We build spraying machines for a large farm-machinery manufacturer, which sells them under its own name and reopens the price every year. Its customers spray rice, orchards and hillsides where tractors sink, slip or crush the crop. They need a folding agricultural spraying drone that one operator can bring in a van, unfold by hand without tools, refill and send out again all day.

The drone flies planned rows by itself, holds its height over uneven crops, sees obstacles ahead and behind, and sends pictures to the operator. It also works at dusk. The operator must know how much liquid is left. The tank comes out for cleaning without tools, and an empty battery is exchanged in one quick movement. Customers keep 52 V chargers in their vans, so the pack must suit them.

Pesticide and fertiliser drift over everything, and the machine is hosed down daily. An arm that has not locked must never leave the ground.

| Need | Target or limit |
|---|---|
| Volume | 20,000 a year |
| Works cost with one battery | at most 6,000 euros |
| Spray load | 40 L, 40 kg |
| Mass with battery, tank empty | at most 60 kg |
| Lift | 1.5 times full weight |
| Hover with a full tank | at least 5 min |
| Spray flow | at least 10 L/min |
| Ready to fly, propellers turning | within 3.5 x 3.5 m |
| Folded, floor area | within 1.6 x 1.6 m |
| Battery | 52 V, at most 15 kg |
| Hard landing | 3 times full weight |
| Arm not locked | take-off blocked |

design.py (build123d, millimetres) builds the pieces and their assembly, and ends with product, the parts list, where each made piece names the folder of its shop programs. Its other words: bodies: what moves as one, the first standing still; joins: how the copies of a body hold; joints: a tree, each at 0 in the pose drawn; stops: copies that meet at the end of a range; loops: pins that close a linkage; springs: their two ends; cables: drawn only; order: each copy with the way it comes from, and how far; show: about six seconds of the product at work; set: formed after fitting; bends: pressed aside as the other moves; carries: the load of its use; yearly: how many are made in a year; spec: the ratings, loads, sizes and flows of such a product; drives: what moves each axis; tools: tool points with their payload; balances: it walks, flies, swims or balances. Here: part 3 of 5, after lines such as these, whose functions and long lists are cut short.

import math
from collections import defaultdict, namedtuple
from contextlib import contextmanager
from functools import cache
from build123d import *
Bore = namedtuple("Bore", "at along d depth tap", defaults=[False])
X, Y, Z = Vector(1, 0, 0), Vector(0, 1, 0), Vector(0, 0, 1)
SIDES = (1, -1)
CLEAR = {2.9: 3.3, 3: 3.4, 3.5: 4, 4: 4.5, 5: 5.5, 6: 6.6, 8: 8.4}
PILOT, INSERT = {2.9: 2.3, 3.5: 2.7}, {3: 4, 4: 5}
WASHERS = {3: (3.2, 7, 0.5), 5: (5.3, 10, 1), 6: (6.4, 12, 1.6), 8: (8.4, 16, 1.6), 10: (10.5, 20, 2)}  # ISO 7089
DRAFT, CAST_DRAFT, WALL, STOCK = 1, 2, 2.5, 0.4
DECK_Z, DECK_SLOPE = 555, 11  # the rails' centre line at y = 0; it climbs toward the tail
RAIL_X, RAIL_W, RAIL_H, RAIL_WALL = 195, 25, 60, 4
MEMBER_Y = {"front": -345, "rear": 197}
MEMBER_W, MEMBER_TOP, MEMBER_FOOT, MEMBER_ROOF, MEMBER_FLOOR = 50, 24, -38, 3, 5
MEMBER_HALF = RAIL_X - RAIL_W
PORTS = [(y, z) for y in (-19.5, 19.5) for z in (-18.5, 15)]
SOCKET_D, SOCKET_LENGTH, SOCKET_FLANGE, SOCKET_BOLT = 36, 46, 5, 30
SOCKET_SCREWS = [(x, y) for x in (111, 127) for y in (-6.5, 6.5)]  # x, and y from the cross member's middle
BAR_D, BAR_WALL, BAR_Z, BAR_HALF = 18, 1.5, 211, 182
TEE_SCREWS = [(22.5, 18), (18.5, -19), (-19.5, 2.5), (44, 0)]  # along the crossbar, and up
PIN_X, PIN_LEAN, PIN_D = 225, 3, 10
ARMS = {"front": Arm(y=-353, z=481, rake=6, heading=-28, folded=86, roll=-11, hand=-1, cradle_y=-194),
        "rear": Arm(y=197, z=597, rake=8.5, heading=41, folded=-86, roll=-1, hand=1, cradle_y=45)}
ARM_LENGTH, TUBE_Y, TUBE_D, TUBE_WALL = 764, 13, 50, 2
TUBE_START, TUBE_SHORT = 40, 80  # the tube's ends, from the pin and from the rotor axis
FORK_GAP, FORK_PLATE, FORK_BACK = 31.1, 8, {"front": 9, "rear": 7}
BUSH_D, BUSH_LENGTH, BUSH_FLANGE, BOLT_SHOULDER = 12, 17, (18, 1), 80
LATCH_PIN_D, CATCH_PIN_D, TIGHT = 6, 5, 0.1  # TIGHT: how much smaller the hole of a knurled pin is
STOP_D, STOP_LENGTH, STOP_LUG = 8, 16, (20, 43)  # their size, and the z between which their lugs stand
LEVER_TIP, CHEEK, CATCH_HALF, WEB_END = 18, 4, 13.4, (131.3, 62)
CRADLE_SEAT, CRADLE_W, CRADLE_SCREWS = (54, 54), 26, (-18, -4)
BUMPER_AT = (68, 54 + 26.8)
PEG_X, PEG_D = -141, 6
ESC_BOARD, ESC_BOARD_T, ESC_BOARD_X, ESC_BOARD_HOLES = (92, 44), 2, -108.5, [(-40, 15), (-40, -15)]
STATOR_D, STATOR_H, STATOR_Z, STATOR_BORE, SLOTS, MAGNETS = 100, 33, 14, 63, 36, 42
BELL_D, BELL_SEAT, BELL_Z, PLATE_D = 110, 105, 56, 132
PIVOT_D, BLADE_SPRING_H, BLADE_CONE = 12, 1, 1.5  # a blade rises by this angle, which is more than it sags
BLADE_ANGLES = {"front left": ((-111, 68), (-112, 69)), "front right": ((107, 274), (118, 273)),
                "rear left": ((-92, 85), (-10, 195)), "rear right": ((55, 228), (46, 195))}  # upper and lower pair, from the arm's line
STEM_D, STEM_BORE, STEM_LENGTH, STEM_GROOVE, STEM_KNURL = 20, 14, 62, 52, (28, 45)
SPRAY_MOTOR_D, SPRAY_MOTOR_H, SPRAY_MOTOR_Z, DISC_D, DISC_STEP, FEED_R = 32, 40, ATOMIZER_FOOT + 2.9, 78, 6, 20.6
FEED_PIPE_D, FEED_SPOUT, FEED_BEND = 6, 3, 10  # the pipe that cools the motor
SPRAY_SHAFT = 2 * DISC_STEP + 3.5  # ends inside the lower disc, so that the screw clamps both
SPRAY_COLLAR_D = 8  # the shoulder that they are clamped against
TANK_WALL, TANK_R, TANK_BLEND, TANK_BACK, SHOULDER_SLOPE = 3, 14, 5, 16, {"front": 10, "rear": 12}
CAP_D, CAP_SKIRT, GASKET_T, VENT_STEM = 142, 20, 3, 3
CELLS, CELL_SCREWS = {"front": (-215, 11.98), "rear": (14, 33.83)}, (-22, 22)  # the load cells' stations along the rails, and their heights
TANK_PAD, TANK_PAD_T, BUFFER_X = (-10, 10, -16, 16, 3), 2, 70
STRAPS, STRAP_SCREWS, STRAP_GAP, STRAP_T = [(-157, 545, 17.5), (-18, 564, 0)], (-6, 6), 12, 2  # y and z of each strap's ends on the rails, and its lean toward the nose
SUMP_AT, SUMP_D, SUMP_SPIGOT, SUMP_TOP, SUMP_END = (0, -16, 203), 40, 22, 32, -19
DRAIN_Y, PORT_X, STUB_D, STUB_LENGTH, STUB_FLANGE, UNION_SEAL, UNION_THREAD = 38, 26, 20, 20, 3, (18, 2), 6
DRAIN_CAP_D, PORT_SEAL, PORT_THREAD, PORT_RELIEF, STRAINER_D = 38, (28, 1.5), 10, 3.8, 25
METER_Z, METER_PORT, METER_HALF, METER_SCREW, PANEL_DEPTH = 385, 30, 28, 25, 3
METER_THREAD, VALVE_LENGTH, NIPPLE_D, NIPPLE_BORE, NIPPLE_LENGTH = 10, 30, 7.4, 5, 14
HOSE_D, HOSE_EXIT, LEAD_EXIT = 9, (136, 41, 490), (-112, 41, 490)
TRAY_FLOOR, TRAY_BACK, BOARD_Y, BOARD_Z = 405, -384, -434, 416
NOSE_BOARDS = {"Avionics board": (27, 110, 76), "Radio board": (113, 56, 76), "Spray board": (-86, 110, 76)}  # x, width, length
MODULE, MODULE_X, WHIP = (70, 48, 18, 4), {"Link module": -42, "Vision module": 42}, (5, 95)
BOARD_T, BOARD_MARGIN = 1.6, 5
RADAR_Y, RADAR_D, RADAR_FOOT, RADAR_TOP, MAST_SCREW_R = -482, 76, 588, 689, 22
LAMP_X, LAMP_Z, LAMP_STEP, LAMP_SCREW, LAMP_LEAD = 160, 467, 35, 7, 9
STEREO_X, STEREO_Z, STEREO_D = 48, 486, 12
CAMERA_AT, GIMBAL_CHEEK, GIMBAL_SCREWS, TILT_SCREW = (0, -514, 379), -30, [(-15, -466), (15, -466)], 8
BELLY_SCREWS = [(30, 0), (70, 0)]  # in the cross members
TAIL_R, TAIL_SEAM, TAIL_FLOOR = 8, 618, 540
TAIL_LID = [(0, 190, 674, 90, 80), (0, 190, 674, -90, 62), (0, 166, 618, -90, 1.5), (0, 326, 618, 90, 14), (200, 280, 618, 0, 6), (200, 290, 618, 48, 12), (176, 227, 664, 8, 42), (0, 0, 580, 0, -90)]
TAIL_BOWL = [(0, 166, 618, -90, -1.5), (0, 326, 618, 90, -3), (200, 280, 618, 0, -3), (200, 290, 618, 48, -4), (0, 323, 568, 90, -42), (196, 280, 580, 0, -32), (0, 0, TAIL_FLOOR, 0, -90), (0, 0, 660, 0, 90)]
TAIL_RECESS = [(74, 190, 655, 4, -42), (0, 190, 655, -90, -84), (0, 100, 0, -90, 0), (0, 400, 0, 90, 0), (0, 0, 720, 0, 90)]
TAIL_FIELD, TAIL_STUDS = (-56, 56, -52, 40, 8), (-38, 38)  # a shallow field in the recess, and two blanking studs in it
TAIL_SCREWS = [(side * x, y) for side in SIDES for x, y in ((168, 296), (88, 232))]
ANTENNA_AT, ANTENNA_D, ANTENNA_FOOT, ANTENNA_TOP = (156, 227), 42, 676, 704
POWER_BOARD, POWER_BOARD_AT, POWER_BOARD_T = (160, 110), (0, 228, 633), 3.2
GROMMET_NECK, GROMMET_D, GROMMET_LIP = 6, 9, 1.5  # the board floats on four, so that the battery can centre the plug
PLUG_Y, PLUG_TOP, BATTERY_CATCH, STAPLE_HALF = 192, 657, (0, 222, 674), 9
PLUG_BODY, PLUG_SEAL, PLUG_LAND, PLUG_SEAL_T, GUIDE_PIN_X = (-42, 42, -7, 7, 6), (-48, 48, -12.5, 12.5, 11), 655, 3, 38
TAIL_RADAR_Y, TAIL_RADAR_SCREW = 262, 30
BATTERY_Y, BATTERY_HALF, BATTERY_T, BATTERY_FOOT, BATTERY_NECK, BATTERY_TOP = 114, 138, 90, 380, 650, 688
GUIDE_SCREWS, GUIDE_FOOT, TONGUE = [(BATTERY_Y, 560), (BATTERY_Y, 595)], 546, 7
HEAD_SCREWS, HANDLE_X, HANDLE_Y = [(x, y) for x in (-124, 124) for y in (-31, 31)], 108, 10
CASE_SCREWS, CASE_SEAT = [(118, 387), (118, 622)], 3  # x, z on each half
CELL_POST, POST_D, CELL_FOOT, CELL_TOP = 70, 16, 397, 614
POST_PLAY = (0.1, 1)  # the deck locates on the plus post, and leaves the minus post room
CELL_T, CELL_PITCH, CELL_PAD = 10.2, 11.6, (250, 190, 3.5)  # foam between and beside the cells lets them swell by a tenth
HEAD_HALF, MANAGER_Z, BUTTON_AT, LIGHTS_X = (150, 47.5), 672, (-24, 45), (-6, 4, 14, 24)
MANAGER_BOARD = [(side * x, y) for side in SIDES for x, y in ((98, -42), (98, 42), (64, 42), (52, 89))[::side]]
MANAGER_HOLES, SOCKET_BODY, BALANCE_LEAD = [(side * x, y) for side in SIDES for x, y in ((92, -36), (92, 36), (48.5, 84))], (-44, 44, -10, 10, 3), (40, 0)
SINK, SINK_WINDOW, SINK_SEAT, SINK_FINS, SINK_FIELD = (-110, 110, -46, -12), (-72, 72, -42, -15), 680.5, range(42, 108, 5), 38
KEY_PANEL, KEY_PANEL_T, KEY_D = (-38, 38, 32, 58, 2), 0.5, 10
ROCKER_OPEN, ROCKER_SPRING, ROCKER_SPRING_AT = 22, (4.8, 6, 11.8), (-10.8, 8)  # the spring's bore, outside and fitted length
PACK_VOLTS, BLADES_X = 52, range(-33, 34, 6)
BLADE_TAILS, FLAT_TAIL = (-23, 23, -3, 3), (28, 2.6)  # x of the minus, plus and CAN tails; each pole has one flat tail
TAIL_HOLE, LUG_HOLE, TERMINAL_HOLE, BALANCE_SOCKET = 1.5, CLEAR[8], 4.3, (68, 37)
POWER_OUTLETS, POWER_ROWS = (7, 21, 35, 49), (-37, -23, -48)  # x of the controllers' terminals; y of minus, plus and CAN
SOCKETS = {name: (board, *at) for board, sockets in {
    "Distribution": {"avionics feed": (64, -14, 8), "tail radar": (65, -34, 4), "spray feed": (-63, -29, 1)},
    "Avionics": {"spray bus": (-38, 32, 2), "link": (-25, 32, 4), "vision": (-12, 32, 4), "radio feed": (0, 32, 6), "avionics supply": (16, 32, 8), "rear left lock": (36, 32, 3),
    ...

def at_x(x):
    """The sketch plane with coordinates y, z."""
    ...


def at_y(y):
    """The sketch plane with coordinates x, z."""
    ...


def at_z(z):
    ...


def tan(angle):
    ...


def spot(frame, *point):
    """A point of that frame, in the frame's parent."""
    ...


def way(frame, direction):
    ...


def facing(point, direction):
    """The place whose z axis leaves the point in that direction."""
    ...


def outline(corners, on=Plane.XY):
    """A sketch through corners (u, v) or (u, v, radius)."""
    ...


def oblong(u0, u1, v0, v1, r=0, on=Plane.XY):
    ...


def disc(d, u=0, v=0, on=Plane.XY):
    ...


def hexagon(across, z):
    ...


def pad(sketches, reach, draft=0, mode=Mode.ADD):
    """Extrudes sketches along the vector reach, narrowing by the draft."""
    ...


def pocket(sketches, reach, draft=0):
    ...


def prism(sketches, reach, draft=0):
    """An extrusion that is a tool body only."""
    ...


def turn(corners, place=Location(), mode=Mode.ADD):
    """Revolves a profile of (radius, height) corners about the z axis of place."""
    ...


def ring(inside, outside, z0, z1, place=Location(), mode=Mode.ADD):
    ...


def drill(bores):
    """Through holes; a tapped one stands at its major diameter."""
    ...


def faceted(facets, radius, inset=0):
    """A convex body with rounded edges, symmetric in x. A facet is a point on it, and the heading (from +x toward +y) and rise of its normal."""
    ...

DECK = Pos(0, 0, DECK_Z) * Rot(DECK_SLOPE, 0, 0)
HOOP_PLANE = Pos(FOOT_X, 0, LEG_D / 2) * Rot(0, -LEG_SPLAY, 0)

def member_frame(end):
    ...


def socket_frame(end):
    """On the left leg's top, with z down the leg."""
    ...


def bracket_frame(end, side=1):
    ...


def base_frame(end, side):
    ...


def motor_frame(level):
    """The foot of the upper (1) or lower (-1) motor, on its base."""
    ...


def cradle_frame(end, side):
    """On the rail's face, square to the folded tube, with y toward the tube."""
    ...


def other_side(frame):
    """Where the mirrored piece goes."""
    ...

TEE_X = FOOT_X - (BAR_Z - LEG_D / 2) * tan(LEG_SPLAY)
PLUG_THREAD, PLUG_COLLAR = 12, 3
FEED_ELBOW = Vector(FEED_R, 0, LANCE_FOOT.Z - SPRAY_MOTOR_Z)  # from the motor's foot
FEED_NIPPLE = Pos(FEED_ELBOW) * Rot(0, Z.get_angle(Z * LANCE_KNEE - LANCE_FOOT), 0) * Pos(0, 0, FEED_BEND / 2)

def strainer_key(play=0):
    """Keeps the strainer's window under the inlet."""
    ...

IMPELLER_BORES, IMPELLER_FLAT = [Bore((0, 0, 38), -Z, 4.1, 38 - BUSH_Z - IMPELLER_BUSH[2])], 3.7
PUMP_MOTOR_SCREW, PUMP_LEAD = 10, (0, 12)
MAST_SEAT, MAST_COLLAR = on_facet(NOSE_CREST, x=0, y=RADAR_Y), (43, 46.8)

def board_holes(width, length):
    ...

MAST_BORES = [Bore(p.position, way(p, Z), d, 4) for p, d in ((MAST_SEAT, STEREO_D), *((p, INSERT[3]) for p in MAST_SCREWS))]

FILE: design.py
@cache
def make_radar_mast(machined=True):
    foot, r = Pos(0, RADAR_Y, RADAR_FOOT), RADAR_D / 2
    with BuildPart() as mast:
        turn([(0, -60), (r + 8, -60), (r + 1, 0), (r - 2, 0), (r - 2.1, 5), (0, 5)], foot)
        split(bisect_by=Plane(MAST_SEAT))
        room = turn([(0, -60), (r - 4.6, -60), (r - 4, 5), (0, 5)], foot, Mode.PRIVATE)
        add(room.split(Plane(MAST_SEAT).offset(4)), mode=Mode.SUBTRACT)
        turn([(r - 2.6, -60), (r + 5.8, -60), (r - 0.2, -8), (r - 1.8, -8)], foot, Mode.SUBTRACT)
        if machined:
            drill(MAST_BORES)
    return mast.part


def dome(d, height, edge):
    r = d / 2
    with BuildPart() as cup:
        turn([(r - 2, 0), (r, 0), (r - height * tan(DRAFT), height, edge), (0, height), (0, height - 2), (r - 2 - height * tan(DRAFT), height - 2, edge - 2)])
    return cup.part


@cache
def make_radome():
    return dome(RADAR_D, RADAR_TOP - RADAR_FOOT, 5)


@cache
def make_antenna_dome():
    return dome(ANTENNA_D, ANTENNA_TOP - ANTENNA_FOOT, 3.5)


@cache
def make_lamp_bezel():
    with BuildPart() as bezel:
        pad(oblong(-15, 15, -34, 34, 7), Z * 11, 3)
        pocket(oblong(-13, 13, -32, 32, 5), Z * 9, 3)
        pad([disc(6.2, side * LAMP_SCREW, 0, at_z(9)) for side in SIDES], Z * -7.5, DRAFT)
        pocket([disc(CLEAR[3] - 0.2, side * LAMP_SCREW) for side in SIDES], Z * 11, -0.6)
        pocket([disc(18, 0, side * LAMP_STEP / 2) for side in SIDES], Z * 11)
    return bezel.part


@cache
def make_vent_grille():
    with BuildPart() as grille:
        pad(oblong(-35, 35, -11, 11, 3), Z * 2, 5)
        pocket([oblong(u - 1.3, u + 1.3, -8, 8, 1, at_z(2)) for u in range(-30, 31, 6)], Z * -2, 5)
    return grille.part


GIMBAL_BORES = [Bore(Vector(CAMERA_AT) + (GIMBAL_CHEEK - 3.5, v, 0), X, d, 4) for v, d in ((-TILT_SCREW, CLEAR[3]), (TILT_SCREW, CLEAR[3]), (0, 5))]


@cache
def make_camera_fork(machined=True):
    y, under = CAMERA_AT[1], at_z(TRAY_FLOOR - 3)
    with BuildPart() as fork:
        pad(oblong(-34, 26, y - 15, -458, 4, under), Z * 3, DRAFT)
        pad(oblong(-22, 22, y - 12, y + 12, 4, under), Z * 26, 3)
        pocket(oblong(-19.5, 19.5, y - 9.5, y + 9.5, 2, under), Z * 23.5, 3)
        pad([oblong(x - 3.4, x + 0.1, y - 14, y + 14, 1, under) for x in (GIMBAL_CHEEK, 24)], Z * -37, 0.5)
        pocket([disc(CLEAR[3.5], *at, under) for at in GIMBAL_SCREWS], Z * 3)
        if machined:
            drill(GIMBAL_BORES)
    return fork.part


# ---------------------------------------------------------------- tail

ANTENNAS = [Pos(side * ANTENNA_AT[0], ANTENNA_AT[1], ANTENNA_FOOT) for side in SIDES]
POWER_HOLES = board_holes(POWER_BOARD[0] - 4, POWER_BOARD[1] - 4)
POWER_POSTS = [(u, POWER_BOARD_AT[1] + v) for u, v in POWER_HOLES]
POWER_BOARD_TOP = POWER_BOARD_AT[2] + POWER_BOARD_T
STAPLE_AT, STAPLE_D, STAPLE_LEG = Vector(BATTERY_CATCH) + (0, 3, -13), 3, 22


def tail_lid_body(inset=0):
    collars = [turn([(0, -30), (30 - inset, -30), (28 - inset, -inset, 3 - inset), (0, -inset)], at, Mode.PRIVATE) for at in ANTENNAS]
    return faceted(TAIL_LID, TAIL_R, inset) - faceted(TAIL_RECESS, 6, -inset) + collars


def tail_lid_notches():
    hem = [(130, 600), (130, 648), (245, 637), (268, 617), (268, 600)]
    return [prism(outline(hem, at_x(side * 150)), X * side * 150) & prism(outline([(side * 166, 600), (side * 170, 660), (side * 300, 660), (side * 300, 600)], at_y(100)), Y * 200) for side in SIDES]


@cache
def make_tail_lid():
    staple = [(side * STAPLE_HALF, STAPLE_AT.Y) for side in SIDES]
    with BuildPart() as lid:
        add(tail_lid_body())
        add(tail_lid_body(WALL), mode=Mode.SUBTRACT)
        for spots, z, d, hole in ((TAIL_SCREWS, TAIL_SEAM, 6.4, PILOT[3.5]), (POWER_POSTS, POWER_BOARD_TOP + GROMMET_LIP, 7, PILOT[2.9]), (staple, STAPLE_AT.Z - STAPLE_LEG, 7, STAPLE_D)):
            add(prism([disc(d, *at, at_z(z)) for at in spots], Z * 50, -0.6) & tail_lid_body(1))
            add(prism([disc(hole, *at, at_z(z)) for at in spots], Z * 20) & tail_lid_body(WALL + 0.5), mode=Mode.SUBTRACT)
        split(bisect_by=at_z(TAIL_SEAM))
        add(tail_lid_notches(), mode=Mode.SUBTRACT)
        floor, plug = Pos(TAIL_RECESS[1][:3]) * Rot(-90 - TAIL_RECESS[1][4], 0, 0), Pos(0, PLUG_Y, PLUG_LAND)
        pocket(floor * oblong(*TAIL_FIELD, on=at_z(-0.5)), Z * 3)
        pad(plug * oblong(*PLUG_SEAL), Z * -3)
        pocket(plug * oblong(*PLUG_SEAL), Z * 3)
        pad([oblong(-15, 15, STAPLE_AT.Y - 4.5, STAPLE_AT.Y + 4.5, 4.4, at_z(650)), *(disc(5, x, STAPLE_AT.Y, at_z(649.5)) for x in TAIL_STUDS)], Z * 2, 5)
        pocket(plug * oblong(-43.5, 43.5, -8.5, 8.5, 7, at_z(-7)), Z * 12, DRAFT)
        pocket([disc(STAPLE_D, *at, at_z(640)) for at in staple] + [at * disc(6, on=at_z(-5)) for at in ANTENNAS], Z * 15)
    return lid.part


@cache
def make_plug_seal():
    """Grips the plug and covers the gap round it; the battery's socket lands on it."""
    with BuildPart() as seal:
        pad(oblong(*PLUG_SEAL), Z * PLUG_SEAL_T)
        pocket(oblong(*PLUG_BODY), Z * PLUG_SEAL_T)
    return seal.part


BOWL_SEAT = spot(member_frame("rear"), 0, 0, MEMBER_FOOT).Z


def tail_bowl_notches():
    """The corners are open for the rails, the leg sockets and the arms' cables."""
    front = lambda side: outline([(side * x, z) for x, z in ((98, 500), (101, 558), (164, 558), (168, 640), (300, 640), (300, 500))], at_y(100))
    return [prism(front(side), Y * 200) & prism(outline([(100, 500), (273, 500), (269, 640), (100, 640)], at_x(-300)), X * 600) for side in SIDES]


@cache
def make_tail_bowl():
    mounts = [(side * x, MEMBER_Y["rear"] + y) for x, y in BELLY_SCREWS for side in SIDES]
    with BuildPart() as bowl:
        add(faceted(TAIL_BOWL, TAIL_R))
        add(faceted(TAIL_BOWL, TAIL_R, WALL), mode=Mode.SUBTRACT)
        split(bisect_by=at_z(TAIL_SEAM), keep=Keep.BOTTOM)
        add(tail_bowl_notches(), mode=Mode.SUBTRACT)
        for start, end in ((Vector(side * BELLY_SCREWS[1][0], MEMBER_Y["rear"]), Vector(side * TAIL_SCREWS[1][0], TAIL_SCREWS[1][1])) for side in SIDES):
            web = Plane(start + Z * (TAIL_FLOOR + 1), x_dir=end - start, z_dir=Z)  # takes the battery plug's force to the cross member
            pad([oblong(2, (end - start).length - 2, v - 1.3, v + 1.3, on=web) for v in (-3.6, 3.6)], Z * 13.5, DRAFT)
        for spots, top, screw in ((mounts, BOWL_SEAT, 4), (TAIL_SCREWS, TAIL_SEAM, 3.5)):
            depth = top - TAIL_FLOOR
            mouth = 9 + 2 * depth * tan(DRAFT)
            pad([disc(mouth + 4, *at, at_z(TAIL_FLOOR + 1)) for at in spots], Z * (depth - 1), DRAFT)
            pocket([disc(mouth, *at, at_z(TAIL_FLOOR)) for at in spots], Z * (depth - 3), DRAFT)
            pocket([disc(CLEAR[screw], *at, at_z(top)) for at in spots], Z * -3)
        pocket([disc(d, x, TAIL_RADAR_Y, at_z(TAIL_FLOOR)) for d, x in ((CLEAR[4], -TAIL_RADAR_SCREW), (8, 0), (CLEAR[4], TAIL_RADAR_SCREW))], Z * WALL)
    return bowl.part


STAPLE_BEND = 4.5


@cache
def make_battery_staple():
    with BuildPart() as staple:
        with BuildLine(Plane.XZ):
            FilletPolyline((-STAPLE_HALF, -STAPLE_LEG), (-STAPLE_HALF, 0), (STAPLE_HALF, 0), (STAPLE_HALF, -STAPLE_LEG), radius=STAPLE_BEND)
        sweep(disc(STAPLE_D, -STAPLE_HALF, 0, at_z(-STAPLE_LEG)))
    return staple.part


# ---------------------------------------------------------------- battery

BATTERY = Pos(0, BATTERY_Y, 0)
CASE_ROOF, FOOT_BLOCK = 4.2, (24, 20, 30)
CASE_BORES = [Bore((x, y, BATTERY_NECK), -Z, INSERT[4], CASE_ROOF + 0.5) for x, y in HEAD_SCREWS if y > 0]


def post_notches():
    spans = [(side * CELL_POST - 10, side * CELL_POST + 10) for side in SIDES] + [(side * BALANCE_LEAD[0] - 4, side * BALANCE_LEAD[0] + 4) for side in SIDES]
    return prism([oblong(*span, BATTERY_NECK - 10, BATTERY_NECK + 5, on=at_y(0)) for span in spans], Y * (POST_D / 2 + 1), 3)


@cache
def make_battery_shell(machined=True):
    """One of two like halves, with cooling ribs, vents and half of each guide tongue; each takes two screw heads and two screw threads."""
    deep = BATTERY_T / 2
    with BuildPart() as shell:
        pad(oblong(-BATTERY_HALF, BATTERY_HALF, BATTERY_FOOT, BATTERY_NECK, 4, at_y(0)), Y * deep, 0.6)
        pad(oblong(-BATTERY_HALF - TONGUE, BATTERY_HALF + TONGUE, BATTERY_FOOT + 6, BATTERY_NECK - 6, 5, at_y(0)), Y * WALL, DRAFT)
        pocket(oblong(WALL - BATTERY_HALF, BATTERY_HALF - WALL, BATTERY_FOOT + WALL, BATTERY_NECK - CASE_ROOF, 2, at_y(0)), Y * (deep - WALL), 0.6)
        pad([oblong(x - 1.2, x + 1.2, BATTERY_FOOT + 14, 560, on=at_y(deep)) for x in range(-104, 105, 13)], Y * 1.2, 10)
        pocket([oblong(side * x - 2.5, side * x + 2.5, 606, 632, 1.5, at_y(deep)) for x in range(14, 99, 12) for side in SIDES], Y * -WALL, 3)
        pad([oblong(x - 0.7, x + 0.7, BATTERY_FOOT + 1.5, CELL_FOOT - 0.45, on=at_y(0)) for x in (-96, -32, 32, 96)], Y * (deep - 2), -0.6)
        pad([oblong(side * x - 5.5, side * x + 5.5, z - 6, z + 5.5, 1.5, at_y(0)) for x, z in CASE_SCREWS for side in SIDES], Y * (deep - 2), -0.6)
        for side, d, seat in ((1, CLEAR[3.5], CASE_SEAT), (-1, PILOT[3.5], 7)):
            pocket([disc(d, side * x, z, at_y(0)) for x, z in CASE_SCREWS], Y * seat)
            pocket([disc(7.4, side * x, z, at_y(seat)) for x, z in CASE_SCREWS], Y * deep, -0.6)
        add(post_notches(), mode=Mode.SUBTRACT)
        if machined:
            drill(CASE_BORES)
    return shell.part


@cache
def make_battery_foot():
    """A rubber corner; its three walls are square to each other, and it leaves the mould along their diagonal."""
    size = FOOT_BLOCK[1]
    with BuildPart() as foot:
        with Locations((-3, -3, -3)):
            Box(size + 3, size + 3, FOOT_BLOCK[2] + 3, align=Align.MIN)
        fillet([e for e in foot.edges() if sum(v < -2.9 for v in e.center()) == 2], 4)
        Box(40, 40, 40, align=Align.MIN, mode=Mode.SUBTRACT)
    return foot.part


HEAD_BORES = [Bore((LEVER_TIP + 1, BATTERY_CATCH[1] - BATTERY_Y, BATTERY_CATCH[2]), -X, CATCH_PIN_D - TIGHT, 2 * LEVER_TIP + 2)]
HEAD_HEM, HEAD_SEAT = PLUG_TOP + 2.5, 5


def head_relief(over=0):
    """The nose clears the tail's lid, and the catch's cheeks clear the staple."""
    step = HEAD_HALF[1] + 0.5 - over
    return prism(outline([(step, BATTERY_NECK), (step + 0.5, HEAD_HEM + over), (101, HEAD_HEM + over), (105, HEAD_HEM + 7.5), (130, HEAD_HEM + 7.5), (130, BATTERY_NECK)], at_x(-80)), X * 160)


def head_plan(inset):
    x, y = (half - inset for half in HEAD_HALF)
    half = [(x, -y, 9 - inset), (x, y, 9 - inset), (70 - inset, y, 3 + inset), (56 - inset, 98 - inset, 7 - inset)]
    return outline(half + [(-x, y, r) for x, y, r in reversed(half)], at_z(BATTERY_NECK))


def sink_step(wall=0):
    return prism(oblong(SINK[0] - 0.3 - wall, SINK[1] + 0.3 + wall, -70, SINK[3] + 0.3 + wall, 1 + wall, at_z(SINK_SEAT - wall)), Z * 15, -1.5)


@cache
def make_battery_head(machined=True):
    """A closed cap over the management board, with a step for the heat sink; its nose reaches over the aircraft's blade connector."""
    tall, roof = BATTERY_TOP - BATTERY_NECK, at_z(BATTERY_TOP - WALL)
    seat = Vector(BATTERY_CATCH) + (0, ROCKER_SPRING_AT[0] - BATTERY_Y, ROCKER_SPRING_AT[1] - ROCKER_SPRING[1] / 2)
    with BuildPart() as head:
        pad(head_plan(0), Z * tall, 1.5)
        chamfer(head.faces().sort_by(Axis.Z)[-1].edges(), 1.5)
        pad([oblong(x - 2.35, x + 2.35, 95, 116, 1, at_z(HEAD_HEM)) for x in (2 - LEVER_TIP, LEVER_TIP - 2)], Z * 23, DRAFT)
        pad(oblong(-6, 6, 95, 99.5, 0.5, at_z(HEAD_HEM)), Z * 26.5, DRAFT)
        pocket(oblong(-3.2, 3.2, seat.Y + 0.04, 102, on=at_z(seat.Z - 0.1)), Z * 10, -0.6)
        add([sink_step(), prism(head_plan(WALL), Z * (tall - WALL), 1.5) - sink_step(WALL), head_relief()], mode=Mode.SUBTRACT)
        pocket(oblong(*SINK_WINDOW, 2, at_z(SINK_SEAT)), Z * -WALL)
        pad([disc(13.6, *at, roof) for at in HEAD_SCREWS], Z * (2 * WALL - tall), DRAFT)
        pocket([disc(9.6, *at, at_z(BATTERY_TOP)) for at in HEAD_SCREWS], Z * (HEAD_SEAT - tall), DRAFT)
        pocket([disc(CLEAR[4], *at, at_z(BATTERY_NECK)) for at in HEAD_SCREWS], Z * HEAD_SEAT)
        pocket([disc(KEY_D, *BUTTON_AT, roof), *(oblong(x - 1.5, x + 1.5, BUTTON_AT[1] - 4, BUTTON_AT[1] + 4, 1, roof) for x in LIGHTS_X), *(disc(CLEAR[5], side * HANDLE_X, HANDLE_Y, roof) for side in SIDES)], Z * WALL)
        if machined:
            drill(HEAD_BORES)
    return head.part


@cache
def make_battery_deck():
    """Carries the management board, and shuts the head from below; sealant closes it round rim, posts, lead and socket"""
    floor = at_z(BATTERY_NECK)
    with BuildPart() as deck:
        pad(head_plan(0), Z * WALL)
        add(head_relief(WALL))
        pad(head_plan(WALL + 0.04), Z * 20, 1.5, Mode.INTERSECT)
        pad([disc(6.2, *at, at_z(MANAGER_Z)) for at in MANAGER_HOLES], Z * (BATTERY_NECK + 1 - MANAGER_Z), -DRAFT)
        add(head_relief(), mode=Mode.SUBTRACT)
        pocket([disc(PILOT[2.9], *at, at_z(MANAGER_Z)) for at in MANAGER_HOLES], Z * -9)
        pocket([disc(4, *BALANCE_LEAD, floor), *(disc(POST_D + play, side * CELL_POST, 0, floor) for side, play in zip(SIDES, POST_PLAY)), *(disc(CLEAR[4], *at, floor) for at in HEAD_SCREWS)], Z * WALL)
        pocket(Pos(0, PLUG_Y - BATTERY_Y, HEAD_HEM) * oblong(*SOCKET_BODY), Z * WALL, -5)
    return deck.part


SWITCH_TOP, GAP_PAD, PAD_GAP = MANAGER_Z + POWER_BOARD_T + 2.4, (140, 25, 2.5), 1.8  # the pad is drawn free, into the sink that squeezes it
SINK_BOND, SINK_PIPS = 0.5, [(side * 78, y) for side in SIDES for y in (-40, -18)]  # four pips keep the elastic bond under the sink this thick

@cache
def make_heat_sink():
    """Bonded over its window with elastic polyurethane, it takes the switches' heat through the gap pad to the rotors' wash: about 1 W a kelvin."""
    x0, x1, y0, y1 = SINK_WINDOW
    under, top = at_z(SINK_SEAT + SINK_BOND), at_z(SINK_SEAT + SINK_BOND + 2)
    with BuildPart() as sink:
        pad(oblong(*SINK, 1, under), Z * 2, 3)
        pad([disc(6, *at, under) for at in SINK_PIPS], Z * -SINK_BOND, 10)
        pad(oblong(x0 + 0.3, x1 - 0.3, y0 + 0.3, y1 - 0.3, 2, under), Z * (SWITCH_TOP + PAD_GAP - SINK_SEAT - SINK_BOND), 3)
        pad([oblong(side * x - 1.2, side * x + 1.2, SINK[2] + 0.5, SINK[3] - 0.5, 0.8, top) for x in SINK_FINS for side in SIDES], Z * 6, 3)
        pad([oblong(x - 1.2, x + 1.2, SINK[2] + 0.5, SINK[2] + 8, 0.8, top) for x in range(3 - SINK_FIELD, SINK_FIELD, 5)], Z * 6, 3)
    return sink.part


@cache
def make_key_panel():
    """A self-adhesive film that seals the four light slots."""
    with BuildPart() as panel:
        pad(oblong(*KEY_PANEL), Z * KEY_PANEL_T)
        pocket(disc(KEY_D, *BUTTON_AT), Z * KEY_PANEL_T)
    return panel.part


@cache
def make_battery_catch():
    """A rocker: its toe snaps under the staple, a thumb on its top frees it, and heel and top stop on the head."""
    nose, (x, y) = spot(Rot(0, 0, -ROCKER_OPEN), -8.93, 11), ROCKER_SPRING_AT
    face = x + ROCKER_SPRING[2]
    with BuildPart() as catch:
        pad(outline([(-8.6, -8.5), (-2, -5.5, 2), (8.2, -5.5, 1), (4.5, 5, 6), (4.5, 17, 2), (nose.X + 1.6, 17, 1), (nose.X, nose.Y), (face, 12.5, 1), (face, 4.6, 0.5), (-4.8, 4.2, 3.5), (-4.8, -3, 2), (-8.5, -5.5, 0.5)]), Z * CATCH_HALF, 0.8)
        pad(outline([(4.5, -4), (4.5, -14.7, 0.6), (-0.6, -14.7, 0.4), (4.6, -19.5, 1), (8, -19.5, 2), (7.4, -4)]), Z * 5, 0.8)
        pocket(disc(CATCH_PIN_D + 0.45, on=at_z(CATCH_HALF)), Z * -CATCH_HALF, 0.55)
        mirror(about=Plane.XY)
        pad(disc(ROCKER_SPRING[0] - 0.4, y, 0, at_x(face + 0.5)), X * -3, 8)
    return catch.part


HANDLE_T, HANDLE_END = 4.4, 147
HANDLE_BORES = [Bore((side * HANDLE_X, 0, HANDLE_T), -Z, CLEAR[5], HANDLE_T) for side in SIDES]


@cache
def make_battery_handle(machined=True):
    half = [(60, 22, 60), (92, 0, 10), (HANDLE_END, 0, 0), (HANDLE_END, HANDLE_T, 2), (100, HANDLE_T, 0), (99.5, HANDLE_T - 0.5, 0), (99, HANDLE_T, 0), (93.4, HANDLE_T, 6), (61.4, 22 + HANDLE_T, 64)]
    with BuildPart() as handle:
        pad(outline(half + [(-x, z, r) for x, z, r in reversed(half)], at_y(0)), Y * 14, 0.7)
        mirror(about=Plane.XZ)
        if machined:
            drill(HANDLE_BORES)
    return handle.part


GUIDE_DEPTH = MEMBER_HALF - BATTERY_HALF - TONGUE - 0.4


@cache
def make_battery_guide():
    """x leaves the rail's inner face; the battery's tongue slides between two ribs, and its head rests on the top."""
    wells = [(0, z) for _, z in GUIDE_SCREWS]
    with BuildPart() as guide:
        pad(oblong(-23, 23, GUIDE_FOOT, BATTERY_NECK + 0.2, 5, at_x(0)), X * GUIDE_DEPTH, 0.6)
        pocket([oblong(-20.5, 20.5, z0, z1, 3, at_x(0)) for z0, z1 in ((GUIDE_FOOT + WALL, 576.5), (578.5, 613), (615, BATTERY_NECK - 3))], X * (GUIDE_DEPTH - WALL), 0.6)
        pad([disc(16, *at, at_x(GUIDE_DEPTH - 1)) for at in wells], X * (1 - GUIDE_DEPTH), 0.6)
        pad([oblong(y - 1.5, y + 1.5, z0, z1, 1.2, at_x(GUIDE_DEPTH)) for y in (-WALL - 1.8, WALL + 1.8) for z0, z1 in ((567, 588), (602, BATTERY_NECK - 1))], X * (TONGUE - 0.3), DRAFT)
        pocket([disc(11.5, *at, at_x(GUIDE_DEPTH)) for at in wells], X * (4 - GUIDE_DEPTH), 0.6)
        pocket([disc(CLEAR[4], *at, at_x(0)) for at in wells], X * 4)
    return guide.part


# ---------------------------------------------------------------- circuit boards

def board_outline(width, length):
    return [(x * width / 2, y * length / 2) for x, y in ((1, -1), (1, 1), (-1, 1), (-1, -1))]


def bare_board(corners, thickness, holes, terminals=(), hole=3.2):
    with BuildPart() as board:
        pad(outline(corners), Z * thickness)
        pocket([*(disc(hole, *at) for at in holes), *terminals], Z * thickness)
    return board.part


def nose_board(name):
    size = NOSE_BOARDS[name][1:]
    return bare_board(board_outline(*size), BOARD_T, board_holes(*size))


def make_avionics_board():
    return nose_board("Avionics board")


def make_radio_board():
    return nose_board("Radio board")


def make_spray_board():
    return nose_board("Spray board")


@cache
def make_controller_board():
    return bare_board(board_outline(*ESC_BOARD), ESC_BOARD_T, ESC_BOARD_HOLES)


PLUG_TAILS, SOCKET_TAILS = ([(x, y) for x in BLADE_TAILS] for y in (POWER_BOARD_AT[1] - PLUG_Y, PLUG_Y - BATTERY_Y))


def tail_holes(tails):
    long, wide = (size / 2 for size in FLAT_TAIL)
    return [oblong(x - long, x + long, y - wide, y + wide, wide - 0.05) for x, y in tails[:2]] + [disc(TAIL_HOLE, *at) for at in tails[2:]]


def make_distribution_board():
    outlets = [side * x for side in SIDES for x in POWER_OUTLETS] + [SOCKETS["spray feed"][1]]
    holes = tail_holes(PLUG_TAILS) + [disc(TERMINAL_HOLE, x, y) for x in outlets for y in POWER_ROWS[:2]]
    return bare_board(board_outline(*POWER_BOARD), POWER_BOARD_T, POWER_HOLES, holes, GROMMET_NECK)


def make_battery_board():
    return bare_board(MANAGER_BOARD, POWER_BOARD_T, MANAGER_HOLES, [disc(LUG_HOLE, side * CELL_POST) for side in SIDES] + tail_holes(SOCKET_TAILS))


# ---------------------------------------------------------------- standard parts and bought units

def shank(d, length):
    return [(0, -length), (0.38 * d, -length), (d / 2, 0.12 * d - length), (d / 2, 0)]


@cache
def make_button_screw(d, length):
    head, key = {3: (5.7, 2), 4: (7.6, 2.5), 5: (9.5, 3), 6: (10.5, 4), 8: (14, 5)}[d]
    with BuildPart() as screw:
        turn([*shank(d, length), (head / 2, 0), (head / 2, 0.1 * d), (0.39 * head, 0.38 * d), (0.22 * head, 0.55 * d), (0, 0.55 * d)])
        pocket(hexagon(key, 0.2 * d), Z * d)
    return screw.part


@cache
def make_tapping_screw(d, length):
    head, high = {2.9: (5.5, 2.4), 3.5: (6.6, 2.9)}[d]
    with BuildPart() as screw:
        turn([(0, -length), (0.1 * d, -length), (d / 2, 0.8 * d - length), (d / 2, 0), (head / 2, 0), (head / 2, 0.58 * high), (head / 3, high), (0, high)])
        pocket([Rot(0, 0, a) * oblong(-d / 2, d / 2, -0.35, 0.35, on=at_z(high / 2)) for a in (0, 90)], Z * high)
    return screw.part


SHOULDER_THREADS = {PIN_D: (8, 13), LATCH_PIN_D: (5, 9.5)}  # as ISO 7379


@cache
def make_shoulder_bolt(d):
    """The ground shoulder runs through both jaws; the thread begins outside them."""
    size, length = SHOULDER_THREADS[d]
    with BuildPart() as bolt:
        turn([*shank(size, BOLT_SHOULDER + length), (0, 0)])
        pad(disc(d), Z * -BOLT_SHOULDER)
        pad(hexagon(1.5 * d + 1, 0), Z * (d / 2))
        pocket(hexagon(d / 2, 0.5), Z * d)
    return bolt.part


@cache
def make_hinge_bush():
    with BuildPart() as bush:
        ring(PIN_D + 0.06, BUSH_D, BUSH_FLANGE[1] - BUSH_LENGTH, 0)
        ring(PIN_D + 0.06, BUSH_FLANGE[0], 0, BUSH_FLANGE[1])
    return bush.part


@cache
def make_blade_spring():
    """DIN 2093 C 25, pressed from 1.6 to 1 mm: 550 N, and no less than 400 N over the stack's tolerance."""
    with BuildPart() as spring:
        turn([(6.1, 0), (12.5, BLADE_SPRING_H - 0.7), (12.5, BLADE_SPRING_H), (6.1, 0.7)])
    return spring.part


@cache
def make_block(width, length, height, r=1):
    """A potted unit, a plug's housing or a pad."""
    with BuildPart() as block:
        pad(oblong(-width / 2, width / 2, -length / 2, length / 2, r), Z * height)
    return block.part


@cache
def make_lock_nut(d):
    across, body, high = {3: (5.5, 2.4, 4), 5: (8, 4.7, 6.2), 8: (13, 6.8, 9.2)}[d]
    with BuildPart() as nut:
        pad(hexagon(across, 0), Z * body)
        ring(0, 0.9 * across, body, high)
        Hole(d / 2)
    return nut.part


@cache
def make_sleeve(inside, outside, height):
    """Washers, bushes, sleeves, pins and a bearing's rings; a pin's knurl is not drawn"""
    with BuildPart() as sleeve:
        ring(inside, outside, 0, height)
    return sleeve.part


@cache
def make_insert(d):
    with BuildPart() as insert:
        ring(d, INSERT[d], -4, 0)
    return insert.part


@cache
def make_stop_screw():
    with BuildPart() as screw:
        turn([*shank(STOP_D, STOP_LENGTH), (0, 0)])
        pocket(hexagon(STOP_D / 2, 0), Z * -5)
    return screw.part


@cache
def make_o_ring(bore, cord):
    with BuildPart() as seal:
        Torus((bore + cord) / 2, cord / 2)
    return seal.part


@cache
def make_bumper():
    with BuildPart() as bumper:
        turn([(0, 0), (5, 0), (4.5, -3, 1.5), (0, -3)])
    return bumper.part


@cache
def make_grommet(bore, neck, outside, panel):
    with BuildPart() as grommet:
        ring(bore, outside, -GROMMET_LIP, panel + GROMMET_LIP)
        ring(neck, outside, 0, panel, mode=Mode.SUBTRACT)
    return grommet.part


@cache
def make_arm_tube():
    """Comes cut and drilled from the laminator; x is measured from the rotor axis."""
    with BuildPart() as tube:
        ring(TUBE_D - 2 * TUBE_WALL, TUBE_D, TUBE_START - ARM_LENGTH, -TUBE_SHORT, Rot(0, 90, 0))
        pocket(disc(PEG_D + 0.1, PEG_X, 0, at_z(-TUBE_D)), Z * 2 * TUBE_D)
    return tube.part


@cache
def make_stator():
    """Laminations with their wound teeth."""
    with BuildPart() as stator:
        with BuildSketch():
            Circle(STATOR_D / 2)
            Circle(STATOR_BORE / 2 + 0.02, mode=Mode.SUBTRACT)
            with PolarLocations(STATOR_D / 2, SLOTS, 180 / SLOTS):
                Rectangle(5, 1.8, mode=Mode.SUBTRACT)
        extrude(amount=STATOR_H)
        with Locations((0, 0, STATOR_H / 2)), PolarLocations(41.5, SLOTS):
            Box(11, 5.6, STATOR_H + 7)
    return stator.part


@cache
def make_magnet_ring():
    with BuildPart() as rotor:
        ring(BELL_SEAT + 0.04, BELL_D, STATOR_Z - 3, BELL_Z)
        with Locations((0, 0, STATOR_Z + STATOR_H / 2)), PolarLocations(STATOR_D / 2 + 2, MAGNETS):
            Box(3, 6.2, STATOR_H)
    return rotor.part


def motor_can(d, length, screw_r=0):
    """A small brushless motor's stator and case, from z = 0 at the shaft's end."""
    with BuildPart() as can:
        turn([(2.55, 0), (d / 2, 0), (d / 2, length, 1), (0, length), (0, length - 7), (d / 4 + 0.3, length - 7), (d / 4 + 0.3, 4), (2.55, 4)])
        if screw_r:
            pocket([disc(3, side * screw_r, 0, at_z(length)) for side in SIDES], Z * -6.5)
    return can.part


def motor_rotor(d, length, shaft, flat, tapped=0):
    with BuildPart() as rotor:
        turn([(0, -shaft), (2.5, -shaft), (2.5, 4.1), (d / 4, 4.1), (d / 4, length - 7.1), (0, length - 7.1)])
        pocket(oblong(2, 3, -3, 3, on=at_z(-shaft)), Z * flat)
        if tapped:
            drill([Bore((0, 0, -shaft), Z, 3, tapped)])
    return rotor.part


@cache
def make_atomizer_motor():
    """The liquid cools it, through a pipe along its case. The pipe's hose nipple points up the lance."""
    with BuildPart() as motor:
        add(motor_can(SPRAY_MOTOR_D, SPRAY_MOTOR_H))
        pad(oblong(SPRAY_MOTOR_D / 2 - 1, FEED_R - NIPPLE_BORE / 2 - 0.2, -1, 1, on=at_z(2)), Z * (SPRAY_MOTOR_H - 4))
        with BuildLine():
            FilletPolyline((FEED_R, 0, -FEED_SPOUT), FEED_ELBOW, FEED_NIPPLE.position, radius=FEED_BEND)
        with BuildSketch(Plane((FEED_R, 0, -FEED_SPOUT))):
            Circle(FEED_PIPE_D / 2)
            Circle(NIPPLE_BORE / 2, mode=Mode.SUBTRACT)
        sweep()
        ring(NIPPLE_BORE, NIPPLE_D, 0, NIPPLE_LENGTH, FEED_NIPPLE)
    return motor.part


@cache
def make_atomizer_rotor():
    """Its collar carries the discs, and slings liquid off the motor's seal."""
    flat = 2 * DISC_STEP - 0.5
    with BuildPart() as rotor:
        add(motor_rotor(SPRAY_MOTOR_D, SPRAY_MOTOR_H, SPRAY_SHAFT, flat, tapped=9))
        ring(0, SPRAY_COLLAR_D, flat - SPRAY_SHAFT, -1)
    return rotor.part


PUMP_MOTOR_D, PUMP_MOTOR_H = 36, 36


@cache
def make_pump_motor():
    return motor_can(PUMP_MOTOR_D, PUMP_MOTOR_H, PUMP_MOTOR_SCREW)


@cache
def make_pump_rotor():
    return motor_rotor(PUMP_MOTOR_D, PUMP_MOTOR_H, 9, 6)


@cache
def make_drive_magnet():
    with BuildPart() as cup:
        turn([(13.4, 0), (18, 0), (18, 21), (6, 21), (6, 24), (0, 24), (0, 18), (13.4, 18)])
        pocket(list((disc(5) & oblong(-3, 2, -3, 3)).faces()), Z * 24)
    return cup.part


@cache
def make_impeller_magnet():
    with BuildPart() as magnet:
        pad(disc(20), Z * 12)
        pocket(list((disc(9) & oblong(-5, IMPELLER_FLAT, -5, 5)).faces()), Z * 12)
    return magnet.part


@cache
def make_strainer():
    """A cartridge along y: the liquid comes in by the window on top, and leaves through the mesh at both sides."""
    length = DRAIN_Y - PORT_THREAD - SUMP_END - 0.4
    with BuildPart() as cartridge:
        pad(disc(STRAINER_D - 0.2, on=at_y(SUMP_END)), Y * length)
        pocket(disc(STRAINER_D - 2, on=at_y(SUMP_END + 3)), Y * (length - 4))
        pocket(disc(16), Z * STRAINER_D)
        pocket([oblong(-9, 18, z - 0.6, z + 0.6, on=at_x(-STRAINER_D)) for z in range(-6, 7, 2)], X * 2 * STRAINER_D)
        add(strainer_key(0.2), mode=Mode.SUBTRACT)
    return cartridge.part


@cache
def make_hose_clip():
    """Drawn closed on its nipple, without the hose's wall between them"""
    with BuildPart() as clip:
        ring(NIPPLE_D, HOSE_D + 1.4, 0, 5)
        pad(oblong(-2, 2, HOSE_D / 2, HOSE_D / 2 + 3.2, 0.8), Z * 5)
    return clip.part


@cache
def make_vent_valve():
    r = VENT_STEM / 2
    with BuildPart() as valve:
        turn([(0, -1.6), (8.5, -0.5), (8.5, 0), (r, 0), (r, WALL), (r + 0.6, WALL), (0.8, WALL + 1.5), (0, WALL + 1.5)])
    return valve.part


@cache
def make_shut_off_valve():
    """Screws onto an inlet of the flow meter. z runs against the flow, and the coil lies along x"""
    with BuildPart() as valve:
        pad(oblong(-10, 10, -10, 10, 2), Z * VALVE_LENGTH)
        pad(disc(19, 0, 19, at_x(10)), X * 26)
        ring(0, NIPPLE_D, VALVE_LENGTH, VALVE_LENGTH + NIPPLE_LENGTH)
        drill([Bore((0, 0, 0), Z, METER_THREAD, 9), Bore((0, 0, 0), Z, NIPPLE_BORE, VALVE_LENGTH + NIPPLE_LENGTH)])
    return valve.part


METER_T = 28


@cache
def make_flow_meter():
    """Two channels side by side; y = 0 is its mounting face."""
    ports = lambda d, z: [disc(d, side * METER_PORT, -METER_T / 2, at_z(z)) for side in SIDES]
    with BuildPart() as meter:
        pad(oblong(-45, 45, -METER_HALF, METER_HALF, 6, at_y(0)), Y * -METER_T)
        pad(ports(NIPPLE_D, METER_HALF), Z * NIPPLE_LENGTH)
        pad(ports(METER_THREAD, -METER_HALF), Z * -8)
        pocket(ports(NIPPLE_BORE, -50), Z * 100)
        pocket([disc(4, side * METER_SCREW, 0, at_y(0)) for side in SIDES], Y * -8)
    return meter.part


def cell_top(end):
    return Pos(0, 0, CELLS[end][1]) * Rot(SHOULDER_SLOPE[end] - DECK_SLOPE, 0, 0) * Pos(0, 0, -TANK_PAD_T)


@cache
def make_tank_pad():
    """Its grip is three times what the deck's slope asks"""
    with BuildPart() as rubber:
        pad(oblong(*TANK_PAD), Z * TANK_PAD_T)
    return rubber.part


@cache
def make_tank_strap():
    """Drawn at its sewn length, clear of the tank; the buckle on top opens at a press."""
    x, t = RAIL_X + STRAP_GAP, STRAP_T
    inside = [(181, 158, 10), (x, 132, 10), (x, -8, 0)]
    outside = [(x + t, -8, 0), (x + t, 132 + 0.41 * t, 10 + t), (181 + 0.41 * t, 158 + t, 10 + t)]
    with BuildPart() as strap:
        pad(outline(outside + [(-u, v, r) for u, v, r in outside[::-1] + inside[::-1]] + inside, at_y(-12.5)), Y * 25)
        pad(oblong(-30, 30, -15, 15, 3, at_z(158)), Z * 10)
        pocket([disc(CLEAR[4], v, 0, at_x(-x - t - 1)) for v in STRAP_SCREWS], X * 2 * (x + t + 1))
    return strap.part


@cache
def make_load_cell(end):
    """A beam cell on its foot, whose top is parallel to the tank's shoulder."""
    high = CELLS[end][1]
    with BuildPart() as cell:
        pad(oblong(-11, 11, -27, 27, 3), Z * 3)
        pad(oblong(-11, 11, -17, 17, 2), Z * 0.5 * high)
        turn([(0, 0), (4.5, 0), (4.5, 0.6 * high), (9.5, 0.75 * high), (9.5, high), (0, high)])
        pad(oblong(*TANK_PAD, on=at_z(high - 8)), Z * 8)
        split(bisect_by=Plane(cell_top(end)), keep=Keep.BOTTOM)
        pocket([disc(CLEAR[4], 0, y) for y in CELL_SCREWS], Z * 3)
    return cell.part


@cache
def make_main_radar():
    """Its turntable and the upright antenna array."""
    with BuildPart() as radar:
        turn([(0, -12), (RADAR_D / 2 - 4.2, -12), (RADAR_D / 2 - 4.05, 0), (RADAR_D / 2 - 2.4, 0), (RADAR_D / 2 - 2.4, 3), (14, 3), (14, 14), (0, 14)])
        pad(oblong(-30, 30, -6, 6, 2, at_z(14)), Z * 74)
    return radar.part


@cache
def make_tail_radar():
    with BuildPart() as radar:
        pad(outline([(-26, 0), (28, 0), (28, -56, 5), (-8, -60, 5), (-26, -40, 5)], at_x(-46)), X * 92)
        pad(outline([(19, 0), (23, 0), (-20.5, -48), (-23.5, -45)], at_x(-48)), X * 96)
        pocket([disc(4, side * TAIL_RADAR_SCREW) for side in SIDES], Z * -8)
    return radar.part


@cache
def make_twin_lamp():
    with BuildPart() as lamp:
        pad(oblong(-11.5, 11.5, -30, 30, 4), Z * 1.5)
        for side in SIDES:
            turn([(0, 0), (8.8, 0), (8.8, 10.5), (4, 12.5), (0, 12.8)], Pos(0, side * LAMP_STEP / 2, 0))
        pocket([disc(CLEAR[3], side * LAMP_SCREW) for side in SIDES], Z * 1.5)
    return lamp.part


@cache
def make_stereo_camera():
    with BuildPart() as camera:
        turn([(0, -18), (STEREO_D / 2 - 0.05, -18), (STEREO_D / 2 - 0.05, 0), (8, 0), (7.5, 3), (5, 3), (4.5, 1.5), (0, 2.5)])
    return camera.part


@cache
def make_link_antenna():
    """A sleeved dipole, which stands still inside a spike"""
    with BuildPart() as antenna:
        turn([(0, -6), (STEM_BORE / 2 - 0.05, -6), (STEM_BORE / 2 - 0.05, PLUG_COLLAR), (9, PLUG_COLLAR), (WHIP[0] / 2, 12), (WHIP[0] / 2, WHIP[1], 2), (0, WHIP[1])])
    return antenna.part


@cache
def make_lead_plug(leads, pitch, length, height):
    """A mated pair of sealed plugs, on leads of these diameters along z"""
    half = pitch * len(leads) / 2
    with BuildPart() as pair:
        pad(oblong(-half - 0.3, half + 0.3, -height / 2, height / 2, 1.5), Z * length)
        pocket([disc(d, pitch * (k + 0.5) - half) for k, d in enumerate(leads)], Z * length)
    return pair.part


@cache
def make_tilt_motor():
    with BuildPart() as motor:
        ring(0, 26, GIMBAL_CHEEK, -19.3, Rot(0, 90, 0))
        pocket(disc(6.1, on=at_x(-19)), X * -7)
        pocket([disc(3, side * TILT_SCREW, 0, at_x(GIMBAL_CHEEK)) for side in SIDES], X * 6.5)
    return motor.part


@cache
def make_pilot_camera():
    with BuildPart() as camera:
        Box(38, 30, 30)
        fillet(camera.edges(), 5)
        pad(disc(6, on=at_x(-19)), X * -6.8)
        turn([(0, 14), (11, 14), (10.5, 19), (8, 19), (7.5, 17), (0, 18)], Rot(90, 0, 0))
    return camera.part


def blade_contacts(play=0, z=0):
    return [oblong(x - 0.8 - play, x + 0.8 + play, -4.5 - play, 4.5 + play, on=at_z(z)) for x in BLADES_X]


@cache
def make_blade_connector():
    """Two pointed pins lead; five bevelled blades carry each pole, and the short pair between them mates last."""
    with BuildPart() as connector:
        pad(oblong(*PLUG_BODY), Z * (POWER_BOARD_TOP - PLUG_TOP))
        for x, blade in zip(BLADES_X, blade_contacts()):
            tall = 9.5 if abs(x) > 3 else 7
            pad(blade, Z * tall)
            pad(Pos(0, 0, tall) * blade, Z * 1.5, 20)
        for side in SIDES:
            turn([(0, 0), (2, 0), (2, 11.5), (0.6, 14.5), (0, 14.5)], Pos(side * GUIDE_PIN_X, 0))
    return connector.part


@cache
def make_battery_socket():
    """Sprung contacts behind funnelled slots."""
    with BuildPart() as socket:
        pad(oblong(*SOCKET_BODY, at_z(0.5)), Z * (MANAGER_Z - PLUG_TOP - 0.5))
        pocket(blade_contacts(0.03), Z * 13)
        pocket(blade_contacts(0.8, 0.5), Z * 1.5, 26)
        for side in SIDES:
            turn([(0, 0.5), (3.1, 0.5), (2.1, 2), (2.1, 15), (0, 15)], Pos(side * GUIDE_PIN_X, 0), Mode.SUBTRACT)
    return socket.part


@cache
def make_power_button():
    with BuildPart() as button:
        turn([(0, -5.1), (2, -5.1), (2.1, -1.5), (7, -1.5), (6.95, -0.1), (4.8, -0.1), (4.7, WALL + 0.3, 0.8), (0, WALL + 0.3)])
    return button.part


@cache
def make_cell_stack():
    """Fourteen pouch cells in two rows. Their tabs and the main fuse are potted in a block, from which two sleeved posts rise to the board."""
    floor = at_z(CELL_FOOT)
    with BuildPart() as stack:
        pad([oblong(x - 64, x + 64, CELL_PITCH * k - CELL_T / 2, CELL_PITCH * k + CELL_T / 2, 3, floor) for x in (-66, 66) for k in range(-3, 4)], Z * 205)
        pad(oblong(-130, 130, -40, 40, 3, at_z(CELL_TOP)), Z * -12)
        pad([disc(POST_D, side * CELL_POST, 0, at_z(CELL_TOP)) for side in SIDES], Z * (MANAGER_Z - CELL_TOP))
        pocket([disc(8, side * CELL_POST, 0, at_z(MANAGER_Z)) for side in SIDES], Z * -16)
    return stack.part


# ---------------------------------------------------------------- the copies, in their order of assembly

places, bodies = defaultdict(list), defaultdict(list, frame=[])
steps, joins, joints, stops, loops, drives, bends, springs, cables = [[]], [], [], [], [], [], [], [], []
FLIP = Rot(180, 0, 0)
CORNERS = [(end, side, f"{end} {'left' if side > 0 else 'right'}") for end in ARMS for side in SIDES]


def xyz(vector):
    return [round(v, 5) for v in Vector(vector)]


def on(body, *points, frame=Location()):
    return [(body, spot(frame, Vector(point))) for point in points]


def copy(piece, place, body):
    places[piece].append(place)
    bodies[body].append(f"{piece}-{len(places[piece])}")
    return bodies[body][-1]


def last(piece):
    return f"{piece}-{len(places[piece])}"


def fit(piece, *spots, come=Z, travel=40, body="frame", join=None):
    """Copies go in from the direction come, which is given in their own frame. join: (how, the copy they are joined to)."""
    ways = defaultdict(list)
    for place in spots or [Location()]:
        ways[tuple(xyz(way(place, come)))].append(copy(piece, place, body))
        if join:
            joins.append([last(piece), join[1], join[0]])
    steps[-1] += [{"put": names, "from": list(direction), "travel": travel} for direction, names in ways.items()]
    return last(piece)


def fit_unit(parts, place, come=Z, travel=60):
    """The fixed and the moving part of a bought unit, as (piece, body), go in together."""
    names = [copy(piece, place, body) for piece, body in parts]
    steps[-1].append({"put": names, "from": xyz(way(place, come)), "travel": travel})
    return names


@contextmanager
def group(name, come, travel):
    steps.append([])
    yield
    inner = steps.pop()
    steps[-1] += [{"group": name, "steps": inner}, {"put": [f"@{name}"], "from": xyz(come), "travel": travel}]


def hinge(name, on, place, **words):
    joints.append({"name": name, "type": "hinge", "on": on, "moves": name, "at": xyz(place.position), "axis": xyz(way(place, Z)), **words})


def build_frame():
    fit("Cross member", *(member_frame(end) for end in ARMS))
    for side in SIDES:
        fit("Rail", DECK * Pos(side * (RAIL_X - RAIL_W / 2), 0, 0), come=X * side)
    for end, side, name in CORNERS:
        fit("Rail spacer", *(member_frame(end) * facing((side * MEMBER_HALF, y, z), X * side) for y, z in PORTS))
        fit(f"{name.capitalize()} bracket", bracket_frame(end, side), come=X * side)
        fit("Bracket screw", *(member_frame(end) * facing((side * (RAIL_X + FORK_BACK[end]), y, z), X * side) for y, z in PORTS), travel=100)
        seat = cradle_frame(end, side)
        cradle = fit("Cradle", seat, come=X)
        fit("Screw M4x8", *(seat * facing((4, y, 0), X) for y in CRADLE_SCREWS))
        fit("Bumper", seat * facing(BUMPER_AT, Y), come=-Z, travel=10, join=("glue", cradle))
    for side in SIDES:
        fit("Tank buffer", member_frame("front") * facing((side * BUFFER_X, MEMBER_W / 2, -22), Y), join=("glue", "Cross member-1"))
        guide = Pos(side * MEMBER_HALF, BATTERY_Y, 0) * Rot(0, 0, 90 + 90 * side)
        fit("Battery guide", guide, come=X)
        fit("Screw M4x8", *(guide * facing((4, 0, z), X) for _, z in GUIDE_SCREWS))
        for end, (station, _) in CELLS.items():
            seat = DECK * Pos(side * (RAIL_X - RAIL_W / 2), station, RAIL_H / 2)
            cell = fit(f"{end.capitalize()} load cell", seat)
            fit("Tank pad", seat * cell_top(end), join=("glue", cell))
            fit("Screw M4x8", *(seat * Pos(0, y, 3) for y in CELL_SCREWS))


def build_tail():
    with group("tail", -Z, 150):
        fit("Tail bowl")
        fit("Tail radar", Pos(0, TAIL_RADAR_Y, TAIL_FLOOR), come=-Z)
        fit("Screw M4x8", *(Pos(side * TAIL_RADAR_SCREW, TAIL_RADAR_Y, TAIL_FLOOR + WALL) for side in SIDES), travel=90)
    fit("Screw M4x8", *(Pos(side * x, MEMBER_Y["rear"] + y, BOWL_SEAT - 3) * FLIP for x, y in BELLY_SCREWS for side in SIDES))
    with group("tail lid", Z, 80):
        lid = fit("Tail lid")
        fit("Battery staple", Pos(STAPLE_AT), join=("glue", lid))
        fit("Antenna", *ANTENNAS, join=("glue", lid))
        fit("Antenna dome", *ANTENNAS, join=("glue", lid))
        with group("distribution board", -Z, 60):
            board = fit("Distribution board", Pos(POWER_BOARD_AT) * Pos(0, 0, POWER_BOARD_T) * FLIP)
            fit("Blade connector", Pos(0, PLUG_Y, PLUG_TOP), join=("solder", board))
            fit("Board grommet", *(Pos(*at, POWER_BOARD_AT[2]) for at in POWER_POSTS), travel=15, join=("snap", board))
        under = [Pos(*at, POWER_BOARD_AT[2] - GROMMET_LIP) * FLIP for at in POWER_POSTS]
        fit("Washer M3", *under)
        fit("Screw 2.9x16", *(place * Pos(0, 0, WASHERS[3][2]) for place in under))
        fit("Plug seal", Pos(0, PLUG_Y, PLUG_LAND), join=("glue", lid))
    fit("Screw 3.5x13", *(Pos(*at, TAIL_SEAM - 3) * FLIP for at in TAIL_SCREWS), travel=100)


def build_landing_gear():
    with group("landing gear", -Z, 100):
        fit("Landing hoop", HOOP_PLANE, other_side(HOOP_PLANE))
        for end, side, name in CORNERS:
            socket = socket_frame(end) if side > 0 else other_side(socket_frame(end))
            waist = SOCKET_D / 2 + (SOCKET_LENGTH - SOCKET_BOLT + 3) * tan(DRAFT)
            fit(f"{name.capitalize()} socket", socket, come=-Z, travel=60)
            fit("Screw M5x45", socket * facing((0, waist, SOCKET_BOLT), Y), travel=60)
            fit("Nut M5", socket * facing((0, -waist, SOCKET_BOLT), -Y))
        for end in ARMS:
            top, up = socket_frame(end).position, way(socket_frame(end), -Z)
            y = top.Y + (BAR_Z - top.Z) * up.Y / up.Z
            fit("Crossbar", Plane((0, y, BAR_Z), x_dir=X, z_dir=X.cross(up)).location)
            for side in SIDES:
                tee = Plane((side * TEE_X, y, BAR_Z), x_dir=X * -side, z_dir=X.cross(up) * -side).location
                fit("Tee base", tee, come=-Z)
                fit("Tee cap", tee)
                for screw, spots, seat in (("Screw M3x20", TEE_SCREWS[:-1], 7), ("Screw M3x30", TEE_SCREWS[-1:], 12.5)):
                    fit(screw, *(tee * Pos(*at, seat) for at in spots))
                    fit("Nut M3", *(tee * Pos(*at, -seat) * FLIP for at in spots))
    fit("Screw M5x10", *(member_frame(end) * Pos(side * x, y, MEMBER_FOOT - SOCKET_FLANGE) * FLIP for end, side, _ in CORNERS for x, y in SOCKET_SCREWS))


def rotor_name(corner, level):
    return f"{corner} {'upper' if level > 0 else 'lower'} rotor"


def hub_angle(corner, level):
    """The hub stands midway between its two blades."""
    return sum(BLADE_ANGLES[corner][level < 0]) / 2 - 90


def hub_frame(end, side, corner, level):
    return base_frame(end, side) * motor_frame(level) * Rot(0, 0, level * hub_angle(corner, level))
